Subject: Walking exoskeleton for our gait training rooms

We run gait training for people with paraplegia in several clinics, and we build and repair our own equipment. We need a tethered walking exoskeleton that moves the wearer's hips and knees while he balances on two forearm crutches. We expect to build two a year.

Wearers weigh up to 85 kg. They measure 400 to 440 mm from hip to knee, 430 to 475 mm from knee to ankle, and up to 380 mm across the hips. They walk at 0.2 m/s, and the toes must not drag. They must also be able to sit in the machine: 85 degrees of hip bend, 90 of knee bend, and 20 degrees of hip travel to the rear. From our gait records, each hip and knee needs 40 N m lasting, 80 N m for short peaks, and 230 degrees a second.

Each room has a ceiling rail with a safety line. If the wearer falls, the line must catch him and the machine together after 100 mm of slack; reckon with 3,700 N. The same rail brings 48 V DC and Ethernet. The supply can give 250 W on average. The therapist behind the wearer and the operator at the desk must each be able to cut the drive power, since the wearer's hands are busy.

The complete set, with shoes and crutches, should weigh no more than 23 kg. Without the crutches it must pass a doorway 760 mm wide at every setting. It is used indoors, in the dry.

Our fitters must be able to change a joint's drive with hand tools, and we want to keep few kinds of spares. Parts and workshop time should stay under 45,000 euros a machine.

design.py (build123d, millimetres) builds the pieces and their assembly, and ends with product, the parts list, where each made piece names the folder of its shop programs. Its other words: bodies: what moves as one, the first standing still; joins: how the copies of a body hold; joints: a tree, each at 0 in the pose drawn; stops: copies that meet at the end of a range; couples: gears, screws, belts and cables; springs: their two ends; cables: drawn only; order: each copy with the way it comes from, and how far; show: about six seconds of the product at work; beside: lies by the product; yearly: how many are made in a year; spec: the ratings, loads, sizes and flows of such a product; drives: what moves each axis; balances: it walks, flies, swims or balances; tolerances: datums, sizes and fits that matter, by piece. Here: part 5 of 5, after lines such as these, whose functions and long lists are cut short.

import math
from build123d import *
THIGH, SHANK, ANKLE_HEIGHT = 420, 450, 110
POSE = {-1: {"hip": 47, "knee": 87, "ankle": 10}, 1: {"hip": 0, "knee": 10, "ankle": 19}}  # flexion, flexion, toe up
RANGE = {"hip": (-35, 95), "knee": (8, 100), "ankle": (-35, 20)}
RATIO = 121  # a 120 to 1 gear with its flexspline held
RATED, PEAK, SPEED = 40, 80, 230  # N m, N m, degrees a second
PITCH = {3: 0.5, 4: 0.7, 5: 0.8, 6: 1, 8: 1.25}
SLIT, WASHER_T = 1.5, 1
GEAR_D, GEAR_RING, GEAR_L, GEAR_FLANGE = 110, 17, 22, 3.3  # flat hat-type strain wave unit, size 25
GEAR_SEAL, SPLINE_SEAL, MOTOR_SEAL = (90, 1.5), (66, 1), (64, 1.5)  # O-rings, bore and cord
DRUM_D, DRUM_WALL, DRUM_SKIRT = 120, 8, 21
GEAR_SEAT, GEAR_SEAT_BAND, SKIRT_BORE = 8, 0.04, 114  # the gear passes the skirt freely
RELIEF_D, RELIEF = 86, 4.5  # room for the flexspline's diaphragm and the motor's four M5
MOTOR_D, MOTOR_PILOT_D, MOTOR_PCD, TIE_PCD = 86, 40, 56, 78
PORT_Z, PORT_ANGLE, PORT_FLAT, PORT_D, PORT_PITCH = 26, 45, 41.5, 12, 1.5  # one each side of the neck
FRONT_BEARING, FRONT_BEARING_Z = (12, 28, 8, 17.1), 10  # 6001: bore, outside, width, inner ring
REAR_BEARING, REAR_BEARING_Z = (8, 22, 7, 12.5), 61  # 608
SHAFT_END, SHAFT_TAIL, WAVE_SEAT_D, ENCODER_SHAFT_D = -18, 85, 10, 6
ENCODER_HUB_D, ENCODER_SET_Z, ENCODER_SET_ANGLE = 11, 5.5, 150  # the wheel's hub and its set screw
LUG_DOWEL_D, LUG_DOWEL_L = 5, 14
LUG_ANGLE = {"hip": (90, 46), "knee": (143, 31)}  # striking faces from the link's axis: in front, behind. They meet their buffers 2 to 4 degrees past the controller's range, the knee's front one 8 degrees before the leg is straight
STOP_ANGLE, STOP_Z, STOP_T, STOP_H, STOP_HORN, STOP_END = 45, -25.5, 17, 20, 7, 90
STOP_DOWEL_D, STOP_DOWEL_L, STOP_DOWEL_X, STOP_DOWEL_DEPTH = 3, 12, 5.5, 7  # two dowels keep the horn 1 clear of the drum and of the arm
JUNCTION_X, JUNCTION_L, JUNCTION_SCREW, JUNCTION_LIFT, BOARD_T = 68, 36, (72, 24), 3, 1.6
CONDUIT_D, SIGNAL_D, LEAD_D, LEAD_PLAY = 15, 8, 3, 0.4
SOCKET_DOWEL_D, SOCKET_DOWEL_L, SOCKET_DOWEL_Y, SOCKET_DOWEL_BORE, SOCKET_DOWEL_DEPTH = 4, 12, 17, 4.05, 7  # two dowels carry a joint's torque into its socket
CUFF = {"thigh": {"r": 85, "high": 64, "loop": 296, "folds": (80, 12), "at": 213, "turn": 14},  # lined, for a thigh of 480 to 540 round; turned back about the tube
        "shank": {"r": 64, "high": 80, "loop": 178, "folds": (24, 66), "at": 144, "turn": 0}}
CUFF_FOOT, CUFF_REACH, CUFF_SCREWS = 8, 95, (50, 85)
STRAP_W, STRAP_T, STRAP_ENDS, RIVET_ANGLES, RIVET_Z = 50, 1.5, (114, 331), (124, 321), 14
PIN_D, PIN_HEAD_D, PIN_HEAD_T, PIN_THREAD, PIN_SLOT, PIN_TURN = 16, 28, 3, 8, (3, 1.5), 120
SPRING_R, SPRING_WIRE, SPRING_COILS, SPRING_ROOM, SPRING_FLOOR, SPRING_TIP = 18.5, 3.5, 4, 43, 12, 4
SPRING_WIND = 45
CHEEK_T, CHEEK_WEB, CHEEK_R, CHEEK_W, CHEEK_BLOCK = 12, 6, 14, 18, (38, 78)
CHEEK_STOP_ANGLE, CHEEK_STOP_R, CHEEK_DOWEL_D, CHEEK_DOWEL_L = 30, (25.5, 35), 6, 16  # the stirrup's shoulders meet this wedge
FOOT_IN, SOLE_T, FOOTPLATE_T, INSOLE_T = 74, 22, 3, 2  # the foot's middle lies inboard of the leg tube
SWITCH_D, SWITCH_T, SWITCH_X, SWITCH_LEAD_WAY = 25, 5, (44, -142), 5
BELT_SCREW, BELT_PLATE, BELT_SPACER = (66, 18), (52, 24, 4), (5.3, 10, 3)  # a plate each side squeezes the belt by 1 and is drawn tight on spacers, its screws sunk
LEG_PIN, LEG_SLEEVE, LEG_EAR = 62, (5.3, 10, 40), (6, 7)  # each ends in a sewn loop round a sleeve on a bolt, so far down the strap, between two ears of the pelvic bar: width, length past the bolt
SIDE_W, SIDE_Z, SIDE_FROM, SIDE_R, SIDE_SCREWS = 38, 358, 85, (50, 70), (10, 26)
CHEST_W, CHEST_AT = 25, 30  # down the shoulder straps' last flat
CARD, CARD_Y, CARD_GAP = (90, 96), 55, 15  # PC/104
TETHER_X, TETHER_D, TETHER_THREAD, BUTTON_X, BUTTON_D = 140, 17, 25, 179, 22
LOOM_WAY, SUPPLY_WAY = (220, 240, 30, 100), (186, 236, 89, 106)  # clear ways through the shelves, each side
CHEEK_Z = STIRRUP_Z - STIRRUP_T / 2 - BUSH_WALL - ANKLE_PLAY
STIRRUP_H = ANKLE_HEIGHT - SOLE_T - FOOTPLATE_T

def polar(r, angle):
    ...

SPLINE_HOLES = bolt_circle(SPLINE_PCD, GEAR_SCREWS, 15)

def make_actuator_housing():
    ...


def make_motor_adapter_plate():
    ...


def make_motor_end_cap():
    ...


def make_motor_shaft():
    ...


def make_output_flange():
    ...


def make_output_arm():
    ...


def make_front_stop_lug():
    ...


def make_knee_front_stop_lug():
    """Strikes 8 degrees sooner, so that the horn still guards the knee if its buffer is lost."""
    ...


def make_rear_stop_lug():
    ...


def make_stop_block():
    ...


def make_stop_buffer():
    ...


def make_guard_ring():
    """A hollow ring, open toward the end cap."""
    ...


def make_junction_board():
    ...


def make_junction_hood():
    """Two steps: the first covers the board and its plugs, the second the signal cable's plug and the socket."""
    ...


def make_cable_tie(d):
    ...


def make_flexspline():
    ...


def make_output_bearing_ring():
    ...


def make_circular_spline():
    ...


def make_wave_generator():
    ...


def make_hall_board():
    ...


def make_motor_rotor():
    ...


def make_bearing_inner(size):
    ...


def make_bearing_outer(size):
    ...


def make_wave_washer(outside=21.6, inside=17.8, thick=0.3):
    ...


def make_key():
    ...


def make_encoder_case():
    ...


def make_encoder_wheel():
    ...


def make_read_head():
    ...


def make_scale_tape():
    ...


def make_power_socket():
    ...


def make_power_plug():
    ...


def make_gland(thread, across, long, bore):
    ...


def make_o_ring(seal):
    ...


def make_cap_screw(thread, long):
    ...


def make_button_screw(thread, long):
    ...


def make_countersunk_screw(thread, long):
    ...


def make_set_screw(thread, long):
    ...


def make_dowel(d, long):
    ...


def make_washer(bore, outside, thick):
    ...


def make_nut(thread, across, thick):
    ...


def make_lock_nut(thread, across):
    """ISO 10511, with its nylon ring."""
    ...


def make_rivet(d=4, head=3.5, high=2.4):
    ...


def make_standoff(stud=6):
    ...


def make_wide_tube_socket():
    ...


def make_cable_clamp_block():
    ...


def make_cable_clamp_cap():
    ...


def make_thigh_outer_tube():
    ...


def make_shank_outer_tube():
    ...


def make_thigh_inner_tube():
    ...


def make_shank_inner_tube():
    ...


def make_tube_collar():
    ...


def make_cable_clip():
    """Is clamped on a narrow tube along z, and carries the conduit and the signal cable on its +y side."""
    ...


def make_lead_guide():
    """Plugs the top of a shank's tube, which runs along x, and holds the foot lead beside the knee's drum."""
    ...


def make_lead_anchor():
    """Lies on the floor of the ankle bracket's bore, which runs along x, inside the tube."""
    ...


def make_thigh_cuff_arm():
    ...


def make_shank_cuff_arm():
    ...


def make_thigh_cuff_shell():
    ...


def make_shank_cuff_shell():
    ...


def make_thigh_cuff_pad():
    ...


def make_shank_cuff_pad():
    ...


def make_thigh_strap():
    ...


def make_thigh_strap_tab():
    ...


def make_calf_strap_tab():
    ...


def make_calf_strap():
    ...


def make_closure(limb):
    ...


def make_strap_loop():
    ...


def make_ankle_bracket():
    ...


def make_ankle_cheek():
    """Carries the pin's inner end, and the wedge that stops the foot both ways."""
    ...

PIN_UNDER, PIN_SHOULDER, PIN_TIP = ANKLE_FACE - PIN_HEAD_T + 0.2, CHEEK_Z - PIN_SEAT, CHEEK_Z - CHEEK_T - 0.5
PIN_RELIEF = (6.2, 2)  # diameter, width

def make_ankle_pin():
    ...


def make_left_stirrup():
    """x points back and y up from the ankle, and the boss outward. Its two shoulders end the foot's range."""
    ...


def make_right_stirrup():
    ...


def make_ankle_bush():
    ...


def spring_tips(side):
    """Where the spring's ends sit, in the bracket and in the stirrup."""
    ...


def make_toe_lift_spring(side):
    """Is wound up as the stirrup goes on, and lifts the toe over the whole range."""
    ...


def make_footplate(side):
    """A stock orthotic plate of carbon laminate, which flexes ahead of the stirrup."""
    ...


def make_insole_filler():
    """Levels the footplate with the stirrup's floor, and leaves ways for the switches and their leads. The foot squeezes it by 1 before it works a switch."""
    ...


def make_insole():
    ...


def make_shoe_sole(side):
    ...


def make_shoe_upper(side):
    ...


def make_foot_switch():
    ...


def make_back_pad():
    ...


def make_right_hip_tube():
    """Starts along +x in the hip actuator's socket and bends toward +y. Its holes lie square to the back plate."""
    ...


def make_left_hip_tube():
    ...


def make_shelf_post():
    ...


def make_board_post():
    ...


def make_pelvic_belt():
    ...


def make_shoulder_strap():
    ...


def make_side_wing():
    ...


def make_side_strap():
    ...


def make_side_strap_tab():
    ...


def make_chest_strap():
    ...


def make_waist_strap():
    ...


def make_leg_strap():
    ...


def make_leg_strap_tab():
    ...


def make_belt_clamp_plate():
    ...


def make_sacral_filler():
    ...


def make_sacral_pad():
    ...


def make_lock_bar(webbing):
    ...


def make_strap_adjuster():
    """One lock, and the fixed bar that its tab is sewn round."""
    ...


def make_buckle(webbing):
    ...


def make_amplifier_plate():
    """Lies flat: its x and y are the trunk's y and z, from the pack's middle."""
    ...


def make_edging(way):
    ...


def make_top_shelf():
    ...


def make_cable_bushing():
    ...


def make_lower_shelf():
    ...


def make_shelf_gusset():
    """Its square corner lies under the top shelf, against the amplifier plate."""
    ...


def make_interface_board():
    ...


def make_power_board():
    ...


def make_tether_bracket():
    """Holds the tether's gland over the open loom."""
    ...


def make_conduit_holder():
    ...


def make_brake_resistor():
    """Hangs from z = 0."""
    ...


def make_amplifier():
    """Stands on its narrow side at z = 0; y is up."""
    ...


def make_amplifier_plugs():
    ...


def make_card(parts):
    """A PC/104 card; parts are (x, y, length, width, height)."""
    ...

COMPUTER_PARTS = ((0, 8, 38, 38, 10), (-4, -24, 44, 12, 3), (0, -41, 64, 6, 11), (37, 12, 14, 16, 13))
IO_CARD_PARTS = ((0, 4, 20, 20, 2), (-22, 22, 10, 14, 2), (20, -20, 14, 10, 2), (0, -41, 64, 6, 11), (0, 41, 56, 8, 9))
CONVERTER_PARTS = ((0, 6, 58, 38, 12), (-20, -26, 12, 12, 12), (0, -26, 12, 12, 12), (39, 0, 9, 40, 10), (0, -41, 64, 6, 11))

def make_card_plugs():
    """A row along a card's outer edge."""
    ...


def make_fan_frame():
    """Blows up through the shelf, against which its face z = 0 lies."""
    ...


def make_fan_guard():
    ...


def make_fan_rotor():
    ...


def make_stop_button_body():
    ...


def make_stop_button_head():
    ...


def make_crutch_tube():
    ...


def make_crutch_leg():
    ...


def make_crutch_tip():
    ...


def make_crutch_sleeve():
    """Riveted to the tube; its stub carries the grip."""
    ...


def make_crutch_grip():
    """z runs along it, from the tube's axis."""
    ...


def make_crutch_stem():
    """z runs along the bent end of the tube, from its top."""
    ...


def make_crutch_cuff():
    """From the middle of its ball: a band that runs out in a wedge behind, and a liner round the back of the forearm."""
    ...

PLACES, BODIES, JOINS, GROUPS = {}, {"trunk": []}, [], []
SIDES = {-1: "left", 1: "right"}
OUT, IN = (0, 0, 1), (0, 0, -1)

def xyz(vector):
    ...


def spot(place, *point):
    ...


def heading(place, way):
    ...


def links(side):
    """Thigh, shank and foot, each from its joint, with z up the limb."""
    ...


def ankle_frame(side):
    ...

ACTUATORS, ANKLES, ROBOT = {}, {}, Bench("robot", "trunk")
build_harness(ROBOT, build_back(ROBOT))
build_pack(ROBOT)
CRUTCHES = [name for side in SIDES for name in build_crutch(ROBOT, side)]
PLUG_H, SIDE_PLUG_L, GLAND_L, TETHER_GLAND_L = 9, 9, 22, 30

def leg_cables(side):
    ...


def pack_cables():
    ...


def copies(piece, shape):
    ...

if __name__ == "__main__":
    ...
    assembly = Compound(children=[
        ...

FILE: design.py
        *copies("Hall sensor board", make_hall_board()),  # Hall sensor board
        *copies("Motor rotor", make_motor_rotor()),  # Motor rotor
        *copies("Motor shaft", make_motor_shaft()),  # Motor shaft
        *copies("Front bearing inner ring", make_bearing_inner(FRONT_BEARING)),  # Front bearing inner ring
        *copies("Front bearing outer ring", make_bearing_outer(FRONT_BEARING)),  # Front bearing outer ring
        *copies("Motor adapter plate", make_motor_adapter_plate()),  # Motor adapter plate
        *copies("Tie screw M3x10, thread lock", make_cap_screw(3, 10)),  # Tie screw M3x10, thread lock
        *copies("Rear bearing inner ring", make_bearing_inner(REAR_BEARING)),  # Rear bearing inner ring
        *copies("Rear bearing outer ring", make_bearing_outer(REAR_BEARING)),  # Rear bearing outer ring
        *copies("Preload wave washer", make_wave_washer()),  # Preload wave washer
        *copies("Motor end cap", make_motor_end_cap()),  # Motor end cap
        *copies("Motor encoder", make_encoder_case()),  # Motor encoder
        *copies("Motor encoder wheel", make_encoder_wheel()),  # Motor encoder wheel
        *copies("Cap screw M3x10", make_cap_screw(3, 10)),  # Cap screw M3x10
        *copies("Set screw M3x3, thread lock", make_set_screw(3, 3)),  # Set screw M3x3, thread lock
        *copies("Motor shaft key", make_key()),  # Motor shaft key
        *copies("Motor power socket", make_power_socket()),  # Motor power socket
        *copies("Hall lead gland", make_gland(PORT_D, 15, GLAND_L, 4)),  # Hall lead gland
        *copies("Motor O-ring", make_o_ring(MOTOR_SEAL)),  # Motor O-ring
        *copies("Actuator housing", make_actuator_housing()),  # Actuator housing
        *copies("Socket dowel", make_dowel(SOCKET_DOWEL_D, SOCKET_DOWEL_L)),  # Socket dowel
        *copies("Stop dowel", make_dowel(STOP_DOWEL_D, STOP_DOWEL_L)),  # Stop dowel
        *copies("Motor screw M5x12, thread lock", make_button_screw(5, 12)),  # Motor screw M5x12, thread lock
        *copies("Housing O-ring", make_o_ring(GEAR_SEAL)),  # Housing O-ring
        *copies("Flexspline", make_flexspline()),  # Flexspline
        *copies("Crossed roller bearing ring", make_output_bearing_ring()),  # Crossed roller bearing ring
        *copies("Circular spline", make_circular_spline()),  # Circular spline
        *copies("Wave generator", make_wave_generator()),  # Wave generator
        *copies("Gear screw M4x25, thread lock", make_button_screw(4, 25)),  # Gear screw M4x25, thread lock
        *copies("Large washer M4", make_washer(4.3, 12, WASHER_T)),  # Large washer M4
        *copies("Shaft screw M4x10, thread lock", make_cap_screw(4, 10)),  # Shaft screw M4x10, thread lock
        *copies("Output O-ring", make_o_ring(SPLINE_SEAL)),  # Output O-ring
        *copies("Output flange", make_output_flange()),  # Output flange
        *copies("Output encoder scale tape", make_scale_tape()),  # Output encoder scale tape
        *copies("Output encoder read head", make_read_head()),  # Output encoder read head
        *copies("Stop block", make_stop_block()),  # Stop block
        *copies("Stop screw M5x25, thread lock", make_cap_screw(5, 25)),  # Stop screw M5x25, thread lock
        *copies("Stop buffer", make_stop_buffer()),  # Stop buffer
        *copies("Output arm", make_output_arm()),  # Output arm
        *copies("Front stop lug", make_front_stop_lug()),  # Front stop lug
        *copies("Rear stop lug", make_rear_stop_lug()),  # Rear stop lug
        *copies("Knee front stop lug", make_knee_front_stop_lug()),  # Knee front stop lug
        *copies("Lug dowel", make_dowel(LUG_DOWEL_D, LUG_DOWEL_L)),  # Lug dowel
        *copies("Button screw M4x16, thread lock", make_button_screw(4, 16)),  # Button screw M4x16, thread lock
        *copies("Output screw M4x20, thread lock", make_cap_screw(4, 20)),  # Output screw M4x20, thread lock
        *copies("Spacer M3x3", make_washer(3.2, 6, JUNCTION_LIFT)),  # Spacer M3x3
        *copies("Junction board", make_junction_board()),  # Junction board
        *copies("Junction hood", make_junction_hood()),  # Junction hood
        *copies("Cable tie", make_cable_tie(SIGNAL_D)),  # Cable tie
        *copies("Conduit tie", make_cable_tie(CONDUIT_D)),  # Conduit tie
        *copies("Lead tie", make_cable_tie(LEAD_D)),  # Lead tie
        *copies("Cap screw M3x12", make_cap_screw(3, 12)),  # Cap screw M3x12
        *copies("Guard ring", make_guard_ring()),  # Guard ring
        *copies("Motor power plug", make_power_plug()),  # Motor power plug
        *copies("Wide tube socket", make_wide_tube_socket()),  # Wide tube socket
        *copies("Cap screw M5x45", make_cap_screw(5, 45)),  # Cap screw M5x45
        *copies("Cable clamp block", make_cable_clamp_block()),  # Cable clamp block
        *copies("Cable clamp cap", make_cable_clamp_cap()),  # Cable clamp cap
        *copies("Left hip tube", make_left_hip_tube()),  # Left hip tube
        *copies("Locating screw M5x14, thread lock", make_button_screw(5, 14)),  # Locating screw M5x14, thread lock
        *copies("Thigh outer tube", make_thigh_outer_tube()),  # Thigh outer tube
        *copies("Locating screw M5x10, thread lock", make_button_screw(5, 10)),  # Locating screw M5x10, thread lock
        *copies("Tube collar", make_tube_collar()),  # Tube collar
        *copies("Cap screw M5x16", make_cap_screw(5, 16)),  # Cap screw M5x16
        *copies("Thigh inner tube", make_thigh_inner_tube()),  # Thigh inner tube
        *copies("Cable clip", make_cable_clip()),  # Cable clip
        *copies("Cap screw M3x16", make_cap_screw(3, 16)),  # Cap screw M3x16
        *copies("Lock nut M3", make_lock_nut(3, 5.5)),  # Lock nut M3

        *copies("Thigh cuff arm", make_thigh_cuff_arm()),  # Thigh cuff arm
        *copies("Thigh cuff shell", make_thigh_cuff_shell()),  # Thigh cuff shell
        *copies("Button screw M4x8", make_button_screw(4, 8)),  # Button screw M4x8
        *copies("Thigh strap", make_thigh_strap()),  # Thigh strap
        *copies("Strap rivet", make_rivet()),  # Strap rivet
        *copies("Thigh strap tab", make_thigh_strap_tab()),  # Thigh strap tab
        *copies("Strap loop", make_strap_loop()),  # Strap loop
        *copies("Thigh strap closure", make_closure("thigh")),  # Thigh strap closure
        *copies("Thigh cuff pad", make_thigh_cuff_pad()),  # Thigh cuff pad
        *copies("Shank outer tube", make_shank_outer_tube()),  # Shank outer tube
        *copies("Lead guide", make_lead_guide()),  # Lead guide
        *copies("Shank cuff arm", make_shank_cuff_arm()),  # Shank cuff arm
        *copies("Shank cuff shell", make_shank_cuff_shell()),  # Shank cuff shell
        *copies("Calf strap tab", make_calf_strap_tab()),  # Calf strap tab
        *copies("Calf strap", make_calf_strap()),  # Calf strap
        *copies("Shank strap closure", make_closure("shank")),  # Shank strap closure
        *copies("Shank cuff pad", make_shank_cuff_pad()),  # Shank cuff pad
        *copies("Left stirrup", make_left_stirrup()),  # Left stirrup
        *copies("Ankle bush", make_ankle_bush()),  # Ankle bush
        *copies("Ankle bracket", make_ankle_bracket()),  # Ankle bracket
        *copies("Left toe lift spring", make_toe_lift_spring(-1)),  # Left toe lift spring
        *copies("Ankle cheek", make_ankle_cheek()),  # Ankle cheek
        *copies("Cheek dowel", make_dowel(CHEEK_DOWEL_D, CHEEK_DOWEL_L)),  # Cheek dowel
        *copies("Cheek screw M5x16, thread lock", make_cap_screw(5, 16)),  # Cheek screw M5x16, thread lock
        *copies("Ankle pin", make_ankle_pin()),  # Ankle pin
        *copies("Left footplate", make_footplate(-1)),  # Left footplate
        *copies("Countersunk screw M4x8, thread lock", make_countersunk_screw(4, 8)),  # Countersunk screw M4x8, thread lock
        *copies("Foot switch", make_foot_switch()),  # Foot switch
        *copies("Insole filler", make_insole_filler()),  # Insole filler
        *copies("Insole", make_insole()),  # Insole
        *copies("Left shoe sole", make_shoe_sole(-1)),  # Left shoe sole
        *copies("Left shoe upper", make_shoe_upper(-1)),  # Left shoe upper
        *copies("Button screw M4x12, thread lock", make_button_screw(4, 12)),  # Button screw M4x12, thread lock
        *copies("Shank inner tube", make_shank_inner_tube()),  # Shank inner tube
        *copies("Lead anchor", make_lead_anchor()),  # Lead anchor
        *copies("Locating screw M5x8, thread lock", make_button_screw(5, 8)),  # Locating screw M5x8, thread lock
        *copies("Cap screw M5x25", make_cap_screw(5, 25)),  # Cap screw M5x25
        *copies("Cap screw M5x50", make_cap_screw(5, 50)),  # Cap screw M5x50
        *copies("Right hip tube", make_right_hip_tube()),  # Right hip tube
        *copies("Right stirrup", make_right_stirrup()),  # Right stirrup
        *copies("Right toe lift spring", make_toe_lift_spring(1)),  # Right toe lift spring
        *copies("Right footplate", make_footplate(1)),  # Right footplate
        *copies("Right shoe sole", make_shoe_sole(1)),  # Right shoe sole
        *copies("Right shoe upper", make_shoe_upper(1)),  # Right shoe upper
        *copies("Back pad", make_back_pad()),  # Back pad
        *copies("Pelvic belt", make_pelvic_belt()),  # Pelvic belt
        *copies("Belt spacer", make_washer(*BELT_SPACER)),  # Belt spacer
        *copies("Strap adjuster", make_strap_adjuster()),  # Strap adjuster
        *copies("Adjuster lock bar", make_lock_bar(SIDE_W)),  # Adjuster lock bar
        *copies("Leg strap tab", make_leg_strap_tab()),  # Leg strap tab
        *copies("Leg strap", make_leg_strap()),  # Leg strap
        *copies("Strap sleeve", make_washer(*LEG_SLEEVE)),  # Strap sleeve
        *copies("Cap screw M5x60", make_cap_screw(5, 60)),  # Cap screw M5x60
        *copies("Lock nut M5", make_lock_nut(5, 8)),  # Lock nut M5
        *copies("Belt clamp plate", make_belt_clamp_plate()),  # Belt clamp plate
        *copies("Countersunk screw M5x20, thread lock", make_countersunk_screw(5, 20)),  # Countersunk screw M5x20, thread lock
        *copies("Sacral filler", make_sacral_filler()),  # Sacral filler
        *copies("Sacral pad", make_sacral_pad()),  # Sacral pad
        *copies("Waist buckle", make_buckle(STRAP_W)),  # Waist buckle
        *copies("Waist buckle lock bar", make_lock_bar(STRAP_W)),  # Waist buckle lock bar
        *copies("Waist strap", make_waist_strap()),  # Waist strap
        *copies("Shoulder strap", make_shoulder_strap()),  # Shoulder strap
        *copies("Button screw M4x14", make_button_screw(4, 14)),  # Button screw M4x14
        *copies("Lock nut M4", make_lock_nut(4, 7)),  # Lock nut M4
        *copies("Side wing", make_side_wing()),  # Side wing
        *copies("Side strap", make_side_strap()),  # Side strap
        *copies("Side strap tab", make_side_strap_tab()),  # Side strap tab
        *copies("Button screw M4x12", make_button_screw(4, 12)),  # Button screw M4x12
        *copies("Chest buckle", make_buckle(CHEST_W)),  # Chest buckle
        *copies("Chest buckle lock bar", make_lock_bar(CHEST_W)),  # Chest buckle lock bar
        *copies("Chest strap", make_chest_strap()),  # Chest strap
        *copies("Amplifier plate", make_amplifier_plate()),  # Amplifier plate
        *copies("Servo amplifier", make_amplifier()),  # Servo amplifier
        *copies("Amplifier plugs", make_amplifier_plugs()),  # Amplifier plugs
        *copies("Cap screw M3x8", make_cap_screw(3, 8)),  # Cap screw M3x8
        *copies("Board post", make_board_post()),  # Board post
        *copies("Shelf gusset", make_shelf_gusset()),  # Shelf gusset
        *copies("Interface board", make_interface_board()),  # Interface board
        *copies("Card standoff", make_standoff()),  # Card standoff
        *copies("Input and output card", make_card(IO_CARD_PARTS)),  # Input and output card
        *copies("Control computer", make_card(COMPUTER_PARTS)),  # Control computer
        *copies("Input and output plugs", make_card_plugs()),  # Input and output plugs
        *copies("Computer plugs", make_card_plugs()),  # Computer plugs
        *copies("Cap screw M3x6", make_cap_screw(3, 6)),  # Cap screw M3x6
        *copies("Logic converter card", make_card(CONVERTER_PARTS)),  # Logic converter card
        *copies("Lower shelf", make_lower_shelf()),  # Lower shelf
        *copies("Lower shelf grommet", make_edging(SUPPLY_WAY)),  # Lower shelf grommet
        *copies("Cooling fan", make_fan_frame()),  # Cooling fan
        *copies("Fan impeller", make_fan_rotor()),  # Fan impeller
        *copies("Fan guard", make_fan_guard()),  # Fan guard
        *copies("Cap screw M4x35", make_cap_screw(4, 35)),  # Cap screw M4x35
        *copies("Conduit holder", make_conduit_holder()),  # Conduit holder
        *copies("Brake resistor", make_brake_resistor()),  # Brake resistor
        *copies("Shelf post", make_shelf_post()),  # Shelf post
        *copies("Power board", make_power_board()),  # Power board
        *copies("Top shelf", make_top_shelf()),  # Top shelf
        *copies("Cable bushing", make_cable_bushing()),  # Cable bushing
        *copies("Top shelf grommet", make_edging(LOOM_WAY)),  # Top shelf grommet
        *copies("Tether bracket", make_tether_bracket()),  # Tether bracket
        *copies("Tether gland", make_gland(TETHER_THREAD, 30, TETHER_GLAND_L, TETHER_D)),  # Tether gland
        *copies("Tether gland nut", make_nut(TETHER_THREAD, 32, 5)),  # Tether gland nut
        *copies("Emergency stop button", make_stop_button_body()),  # Emergency stop button
        *copies("Emergency stop head", make_stop_button_head()),  # Emergency stop head
        *copies("Stop button nut", make_washer(BUTTON_D, 29, 6)),  # Stop button nut
        *copies("Crutch tube", make_crutch_tube()),  # Crutch tube
        *copies("Crutch leg", make_crutch_leg()),  # Crutch leg
        *copies("Crutch tip", make_crutch_tip()),  # Crutch tip
        *copies("Crutch sleeve", make_crutch_sleeve()),  # Crutch sleeve
        *copies("Crutch grip", make_crutch_grip()),  # Crutch grip
        *copies("Crutch stem", make_crutch_stem()),  # Crutch stem
        *copies("Crutch cuff", make_crutch_cuff()),  # Crutch cuff
    ])

AL, AL7075, PA12 = "aluminium 6061-T6", "aluminium 7075-T6", "PA12"
SILVER, RED, BLACK = "aluminium", "#d8321e anodised aluminium", "#1a1a1a anodised aluminium"
MADE = [  # material, finish, pieces
    (AL7075, SILVER, ("Actuator housing", "Output arm", "Thigh cuff arm", "Shank cuff arm", "Pelvic bar", "Spine rail")),
    (AL, SILVER, ("Motor adapter plate", "Motor can", "Motor end cap", "Output flange", "Wide tube socket", "Narrow tube socket", "Tube collar", "Cable clamp block", "Cable clamp cap",
                  "Thigh outer tube", "Shank outer tube", "Thigh inner tube", "Shank inner tube", "Left hip tube", "Right hip tube", "Belt clamp plate",
                  "Amplifier plate", "Top shelf", "Lower shelf", "Shelf gusset", "Shelf post", "Board post", "Back post")),
    (AL7075, RED, ("Front stop lug", "Knee front stop lug", "Rear stop lug", "Stop block", "Ankle bracket", "Ankle cheek")),
    (AL7075, BLACK, ("Left stirrup", "Right stirrup")),
    ("aluminium 5052-H32", BLACK, ("Back plate",)),
    ("steel C45", "steel", ("Motor shaft",)),
    ("steel C45", "zinc steel", ("Lifting bar",)),
    ("stainless steel 303", "stainless steel", ("Ankle pin",)),
    (PA12, "black plastic", ("Guard ring", "Cable clip", "Lead guide", "Lead anchor", "Tether bracket", "Conduit holder")),
    (PA12, "white plastic", ("Junction hood",)),
    (PA12, "#2b2826 plastic", ("Thigh cuff shell",)),
    (PA12, "#8c8272 plastic", ("Shank cuff shell",)),
    ("rubber", "black rubber", ("Stop buffer",)),
    ("foam", "black rubber", ("Thigh cuff pad", "Shank cuff pad", "Back pad", "Sacral filler", "Sacral pad", "Insole filler")),
    ("leather", "#2a2624 rubber", ("Insole",)),
    ("fabric", "black rubber", ("Thigh strap", "Thigh strap tab", "Calf strap", "Calf strap tab", "Pelvic belt", "Waist strap", "Shoulder strap", "Side wing", "Side strap", "Side strap tab", "Chest strap",
                                "Leg strap", "Leg strap tab")),
    ("FR4", "#1c6b35 plastic", ("Junction board", "Interface board", "Power board"))]


def thread(male, d, pitch, z0, z1, x=0, y=0):
    return {"male": male, "d": d, "pitch": pitch, "from": [x, y, z0], "to": [x, y, z1]}


def unit(name, *parts):
    """A bought unit; parts are (piece, material, finish, grams) and perhaps its threads."""
    return {piece: {"bought": name, "material": material, "finish": finish, "grams": grams, **({"threads": threads} if threads else {})} for piece, material, finish, grams, *threads in parts}


PIECES = {piece: {"folder": piece.lower().replace(" ", "_"), "material": material, "finish": finish} for material, finish, names in MADE for piece in names}
PIECES["Ankle pin"]["threads"] = [thread(True, PIN_THREAD, PITCH[PIN_THREAD], PIN_SHOULDER - PIN_RELIEF[1], PIN_TIP)]
PIECES["Ankle cheek"]["threads"] = [thread(False, PIN_THREAD, PITCH[PIN_THREAD], PIN_SHOULDER, CHEEK_Z - CHEEK_T)]
HEADS = {"Button": "ISO7380", "Motor": "ISO7380", "Gear": "ISO7380", "Locating": "ISO7380", "Countersunk": "ISO10642", "Set": "ISO4026"}  # by a screw's first word; the others are cap screws
PIECES |= {piece: {"bought": f"{HEADS.get(piece.split()[0], 'ISO4762')} {piece.split()[2].rstrip(',')}"} for piece in PLACES if " screw M" in piece}
PIECES |= {piece: {"bought": name} for piece, name in (
    ("Front bearing inner ring", "BEARING 6001"), ("Front bearing outer ring", "BEARING 6001"), ("Rear bearing inner ring", "BEARING 608"), ("Rear bearing outer ring", "BEARING 608"),
    ("Housing O-ring", "ORING 90x1.5"), ("Output O-ring", "ORING 66x1"), ("Motor O-ring", "ORING 64x1.5"), ("Hall lead gland", "GLAND M12"), ("Strap rivet", "RIVET 4x4"),
    ("Lock nut M3", "ISO10511 M3"), ("Lock nut M4", "ISO10511 M4"), ("Lock nut M5", "ISO7040 M5"), ("Socket dowel", "ISO2338 4x12"), ("Stop dowel", "ISO2338 3x12"), ("Lug dowel", "ISO2338 5x14"))}
HUB_THREAD = thread(False, 3, PITCH[3], 0, 0) | {end: xyz((*polar(d / 2, ENCODER_SET_ANGLE), ENCODER_SET_Z)) for end, d in (("from", ENCODER_HUB_D), ("to", ENCODER_SHAFT_D))}
for bought in (
        unit("strain wave reducer, flat hat unit 25, 120 to 1, 47 N m, with crossed roller bearing", ("Flexspline", "steel", "steel", 115), ("Crossed roller bearing ring", "steel", "blackened steel", 395),
             ("Circular spline", "steel", "steel", 280, *[thread(False, 4, PITCH[4], -GEAR_L, 9 - GEAR_L, *xyz(xy)) for xy in SPLINE_HOLES]), ("Wave generator", "steel", "steel", 120)),
        unit("frameless brushless motor 70 x 18, 48 V, 6500 rpm, 0.6 N m at 10.5 A, 37 A peak, Hall sensors", ("Motor stator", "steel", "steel", 190), ("Stator windings", "copper", "copper", 90),
             ("Hall sensor board", "FR4", "green plastic", 4), ("Motor rotor", "steel", "nickel", 116)),
        unit("optical encoder kit 30 mm, 2000 counts, bore 6, 5 V", ("Motor encoder", "PC", "#55575a plastic", 17),
             ("Motor encoder wheel", "aluminium", "aluminium", 2, HUB_THREAD)),
        unit("optical encoder read head, 1 um steps, with reference mark, 5 V", ("Output encoder read head", "aluminium", "dark grey paint", 11)),
        unit("encoder scale tape 6 x 0.2, 20 um pitch, self-adhesive", ("Output encoder scale tape", "stainless steel", "brass", 2.5)),
        unit("wave spring washer for bearing 608, 21.6 x 17.8 x 0.3, 30 N", ("Preload wave washer", "spring steel", "blackened steel", 0.3)),
        unit("parallel key DIN6885 A 3 x 3 x 10, steel C45", ("Motor shaft key", "steel C45", "steel", 0.7)),
        unit("circular power connector M12 S, 4 pins, panel, 630 V, 12 A", ("Motor power socket", "brass", "nickel", 14, thread(True, PORT_D, PORT_PITCH, 0, -6), thread(True, PORT_D, 1, 13, 5))),
        unit("circular cable plug M12 S, 4 pins, straight, metal shell, 630 V, 12 A, with conduit fitting", ("Motor power plug", "brass", "nickel", 42, thread(False, PORT_D, 1, 5, 13))),
        unit("large or penny washer ISO7093 M4, 12 x 1, zinc steel", ("Large washer M4", "mild steel", "zinc steel", 0.8)),
        unit("aluminium round spacer M3 x 3, plain, outside 6", ("Spacer M3x3", "aluminium", "aluminium", 0.2)),
        unit("aluminium round spacer M5 x 3, plain, outside 10", ("Belt spacer", "aluminium", "aluminium", 0.5)),
        unit("aluminium round spacer M5 x 40, plain, outside 10", ("Strap sleeve", "aluminium", "aluminium", 6.1)),
        unit("male-female hexagon standoff M3 x 15 + 6, 5.5 across flats, brass", ("Card standoff", "brass", "brass", 3.3, thread(True, 3, 0.5, -0.75, -6), thread(False, 3, 0.5, CARD_GAP, CARD_GAP - 6))),
        unit("flanged composite bush 16 x 18 x 12, flange 24", ("Ankle bush", "steel", "steel", 6.3)),
        unit("hardened dowel pin 6 m6 x 16, steel, ISO 8734", ("Cheek dowel", "steel", "steel", 3.55)),
        *[unit(f"torsion spring, {name}-hand, music wire 3.5, outside 41.7, {SPRING_COILS - SPRING_WIND / 360:g} coils, axial ends {SPRING_WIND} degrees short of in line when free, "
               "59 N mm a degree, 4.7 N m", (f"{name.capitalize()} toe lift spring", "spring steel", "steel", 36)) for name in SIDES.values()],
        unit("flat foot switch 25 x 5, normally open, 5 V, with a two-pin plug", ("Foot switch", "PET", "black plastic", 2)),
        *[unit(f"orthotic footplate, carbon fibre laminate, flat, 3 thick, size 45, {name}", (f"{name.capitalize()} footplate", "carbon fibre", "#202124 plastic", 95)) for name in SIDES.values()],
        *[unit(f"laced walking shoe size 45, {name}, wide fitting, with its insole taken out", *[(f"{name.capitalize()} shoe {part}", material, "#1c1816 rubber", grams)
          for part, material, grams in (("sole", "foam", 240), ("upper", "leather", 160))]) for name in SIDES.values()],
        unit("cable tie 3.6 x 140, nylon, 180 N", ("Cable tie", "PA6", "black plastic", 0.7)),
        unit("cable tie 3.6 x 200, nylon, 180 N", ("Conduit tie", "PA6", "black plastic", 0.9)),
        unit("cable tie 2.5 x 100, nylon, 80 N", ("Lead tie", "PA6", "black plastic", 0.2)),
        *[unit(f"hook and loop tape, sew-on, nylon, 50 wide, 10 N a cm2 in shear: {hook} of hook, {loop} of loop", (f"{limb} strap closure", "fabric", "black rubber", grams))
          for limb, hook, loop, grams in (("Thigh", 125, 200, 6), ("Shank", 75, 130, 4))],
        unit("welded rectangular strap loop 50 mm, wire 3, nickel steel", ("Strap loop", "steel", "nickel", 8)),
        unit("quick-release clip buckle for 50 mm webbing, with a sliding lock bar at each end, aluminium, 9 kN", ("Waist buckle", "aluminium", "black paint", 72), ("Waist buckle lock bar", "steel", "steel", 9)),
        unit("webbing adjuster clip for 38 mm, with a sliding lock bar, steel, 6 kN", ("Strap adjuster", "steel", "black paint", 36), ("Adjuster lock bar", "steel", "steel", 7)),
        unit("quick-release clip buckle for 25 mm webbing, with a sliding lock bar at each end, acetal", ("Chest buckle", "acetal", "dark grey plastic", 12), ("Chest buckle lock bar", "steel", "steel", 5)),
        unit("rope swivel eye, 16 mm pin, 22 kN, with padded sleeve", ("Lifting swivel", "steel", "#8a8580 paint", 150), ("Swivel sleeve", "fabric", "#1e1c2a rubber", 20)),
        unit("digital servo amplifier, 20 to 90 V, 10 A continuous, 20 A peak", ("Servo amplifier", "aluminium", "black paint", 170), ("Amplifier plugs", "PA6", "#cfd0d2 plastic", 30)),
        unit("PC/104 computer, 5 V 2 A, Ethernet", ("Control computer", "FR4", "#1c6b35 plastic", 112), ("Computer plugs", "PA6", "white plastic", 8)),
        unit("PC/104 analogue and digital input and output card with 8 encoder counters, 5 V 0.4 A", ("Input and output card", "FR4", "#1c6b35 plastic", 77),
             ("Input and output plugs", "PA6", "white plastic", 8)),
        unit("PC/104 isolated DC converter, 48 V in, 5 V 10 A out", ("Logic converter card", "FR4", "#1c6b35 plastic", 150)),
        unit("axial fan 80 x 80 x 25, 48 V 0.06 A, 64 m3/h, lit blue", ("Cooling fan", "PC", "#3f74ff plastic", 44), ("Fan impeller", "PC", "#9db8ff plastic", 30)),
        unit("brake resistor 4.7 ohm, 60 W, 600 W for 5 s, aluminium case, with a thermal switch that opens at 80 C", ("Brake resistor", "aluminium", "aluminium", 85)),
        unit("wire finger guard for an 80 mm fan, nickel steel", ("Fan guard", "steel", "nickel", 15)),
        unit("cable gland M25 x 1.5, cable 9 to 17 mm, nylon, IP68", ("Tether gland", "PA6", "#1c62d6 plastic", 19, thread(True, TETHER_THREAD, 1.5, 0, -8))),
        unit("snap-in cable grommet, nylon, for a 20 mm hole, bore 17, 3 mm panel", ("Cable bushing", "PA6", "black plastic", 1.2)),
        *[unit(f"rubber grommet strip for 3 mm sheet, EPDM, cut to {long} mm", (f"{shelf} shelf grommet", "rubber", "black rubber", 1.5)) for shelf, long in (("Top", 170), ("Lower", 125))],
        unit("locknut M25 x 1.5, nylon", ("Tether gland nut", "PA6", "grey plastic", 3, thread(False, TETHER_THREAD, 1.5, 0, 5))),
        unit("emergency stop button 22 mm, 40 mm head, twist release, 2 NC, short one-piece body", ("Emergency stop button", "PA6", "black plastic", 42, thread(True, BUTTON_D, 1.5, -0.5, -13)),
             ("Emergency stop head", "PA6", "red plastic", 14)),
        unit("fixing ring M22 x 1.5 for panel buttons", ("Stop button nut", "PA6", "grey plastic", 4, thread(False, BUTTON_D, 1.5, 0, 6))),
        unit("adjustable forearm crutch, aluminium, 130 kg", ("Crutch tube", "aluminium", "aluminium", 250), ("Crutch leg", "aluminium", "aluminium", 140), ("Crutch tip", "rubber", "dark grey rubber", 45),
             ("Crutch sleeve", "aluminium", "steel", 35), ("Crutch grip", "rubber", "black rubber", 50), ("Crutch stem", "PP", "black plastic", 30), ("Crutch cuff", "PP", "black plastic", 90))):
    PIECES |= bought
for piece in ("Preload wave washer", "Output encoder scale tape", "Cable tie", "Conduit tie", "Lead tie"):
    PIECES[piece]["flexible"] = True

JOINTS, COUPLES, DRIVES, STOPS, SPRINGS = [], [], [], [], []
for side, name in SIDES.items():
    chain = ["trunk", *(f"{name} {link}" for link in ("thigh", "shank", "foot"))]
    for k, (joint, link) in enumerate(zip(RANGE, links(side))):
        label, (low, high), now = f"{name} {joint}", RANGE[joint], POSE[side][joint]
        hinge = {"type": "hinge", "on": chain[k], "at": spot(link, 0, 0, 0), "axis": [0, -1 if joint == "knee" else 1, 0]}
        JOINTS.append({"name": label, **hinge, "moves": chain[k + 1], "range": [low - now, high - now]})
        if joint == "ankle":
            JOINTS[-1] |= {"holds_by": "load", "after": {f"{name} {other}": POSE[-1][other] - POSE[side][other] for other in ("hip", "knee")}}  # the wearer's foot turns it, in the swing
            STOPS += [{"joint": label, "at": end - now, "between": ANKLES[side]["stop"]} for end in (low, high)]
            fixed, moving = (spot(ankle_frame(side), *tip) for tip in spring_tips(side))
            SPRINGS.append({"copy": ANKLES[side]["spring"], "from": [chain[k], fixed], "to": [chain[k + 1], moving]})
            continue
        JOINTS.append({"name": label + " rotor", **hinge, "moves": label + " rotor"})
        COUPLES.append({"follows": label + " rotor", "drive": label, "ratio": RATIO, "between": ACTUATORS[label]["gear"], "unit": True})
        DRIVES.append({"joint": label, "by": ACTUATORS[label]["drive"], "rated": RATED, "peak": PEAK, "speed": SPEED, "brake": False})
        if joint == "knee":  # the guard against over-stretching stands at the range's end; the controller keeps 2 degrees away from it
            STOPS.append({"joint": label, "at": STOP_ANGLE + LUG_ANGLE[joint][0] - 180 - now, "between": list(ACTUATORS[label]["stops"][0])})

# One leg's stride in twelve phases from the left leg's swing on: hip, knee, ankle. The other leg runs half a stride later.
STRIDE = ((47, 87, 10), (42, 53, 8), (26, 17, 2), (19, 10, 0), (13, 10, 6), (6, 10, 13), (0, 10, 19), (-3, 10, 18), (-6, 14, 12), (2, 44, 4), (18, 70, 6), (35, 84, 8))


def gait(phase):
    return {f"{SIDES[side]} {joint}": angle - POSE[side][joint] for side, late in ((-1, 0), (1, len(STRIDE) // 2)) for joint, angle in zip(RANGE, STRIDE[(phase + late) % len(STRIDE)])}


# The wave generator has no coupling: the two seats that centre it in its gear are cut in one set-up, the gear's by the mill, the motor's by a boring head.
TOLERANCES = {
    "Actuator housing": {"general": "ISO 2768-mK", "datums": [[0, (GEAR_D + RELIEF_D) / 4, 0], [0, GEAR_D / 2, -GEAR_SEAT / 2]],
                         "features": [{"at": [0, GEAR_D / 2, -GEAR_SEAT / 2], "size": [0, GEAR_SEAT_BAND]}, {"at": [0, MOTOR_PILOT_D / 2, (RELIEF + DRUM_WALL) / 2], "size": "H6", "position": 0.02}]}}

product = {
    "name": "Tethered lower limb walking exoskeleton",
    "yearly": 2,
    "pieces": PIECES,
    "bodies": BODIES,
    "joins": JOINS,
    "joints": JOINTS,
    "couples": COUPLES,
    "stops": STOPS,
    "springs": SPRINGS,
    "drives": DRIVES,
    "balances": True,  # the wearer does that, on his crutches; the robot only moves his legs
    "beside": CRUTCHES,
    # Rails: 48 V, 16 A from the tether to the power board. There, through the main fuse and two stop relays in series, 48 V to each amplifier on a 10 A fuse;
    #   ahead of the relays, 48 V 2 A to the converter card and the two fans. 5 V, 10 A from the converter card to the computer and the interface board.
    # Each motor: three phases of 1.5 mm2 (10 A, 20 A for a second) from its amplifier, in a blue conduit, to its M12 power plug. There are no brakes.
    # Each motor encoder, Hall board and read head, and at the knees the heel and toe switches: a lead to the joint's junction board, then the signal cable
    #   (5 V, line drivers) to the interface board, which feeds the amplifier's command plug and the input and output card.
    # Stop: each relay's coil has a loop of its own, through one contact of the button on the pack and one of the operator's stop at the tether's far end.
    #   An open loop or a lost heartbeat clears a latch on the interface board, which disables the amplifiers and holds both relays off; the logic stays on.
    #   Only the operator's reset sets it again, and not if either relay is welded: the first must leave its output dead, and an isolated test current
    #   must find the second's contact open. The first precharges the bus through 10 ohms and a 1 A fuse, the second closes over 41 V, and the amplifiers
    #   are enabled last, once the test current passes. The computer reads all four states.
    # Over 54 V the brake resistor burns up to 620 W of what the motors give back; its thermal switch lies in the second relay's loop.
    # The tether also brings Ethernet to the computer and a set-up line to each amplifier.
    "cables": [*pack_cables(), *leg_cables(-1), *leg_cables(1)],
    "tolerances": TOLERANCES,
    "order": GROUPS + ROBOT.steps,
    "show": [{"move": gait(phase), "seconds": 0.25, "steady": True} for phase in range(1, 2 * len(STRIDE) + 1)],
    "spec": {"grams": 23000, "volts": 48, "watts": 250,
             "loads": [{"on": "Lifting swivel-1", "newtons": 3700, "way": [0, 0, 1]},  # the overhead line catches a wearer of 85 kg and the robot after 100 of slack
                       {"on": "Right footplate-1", "newtons": 1060, "way": heading(links(1)[2], OUT), "at": spot(links(1)[2], SWITCH_X[1], -FOOT_IN, -STIRRUP_H - FOOTPLATE_T)},  # both, on the ball of one foot
                       *[{"on": f"{limb.capitalize()} cuff arm-2", "newtons": round(1000 * PEAK / lever, -1), "way": heading(link, (1, 0, 0)),  # a drive's peak torque, through the middle of its cuff
                          "at": spot(PLACES[limb.capitalize() + " cuff arm"][1], *polar(CUFF[limb]["r"], CUFF_SCREWS[1]), 0)}
                         for limb, link, lever in zip(CUFF, links(1), (THIGH - CUFF["thigh"]["at"], CUFF["shank"]["at"]))],
                       *[{"joint": drive["joint"], "newton_metres": PEAK} for drive in DRIVES]]},
}
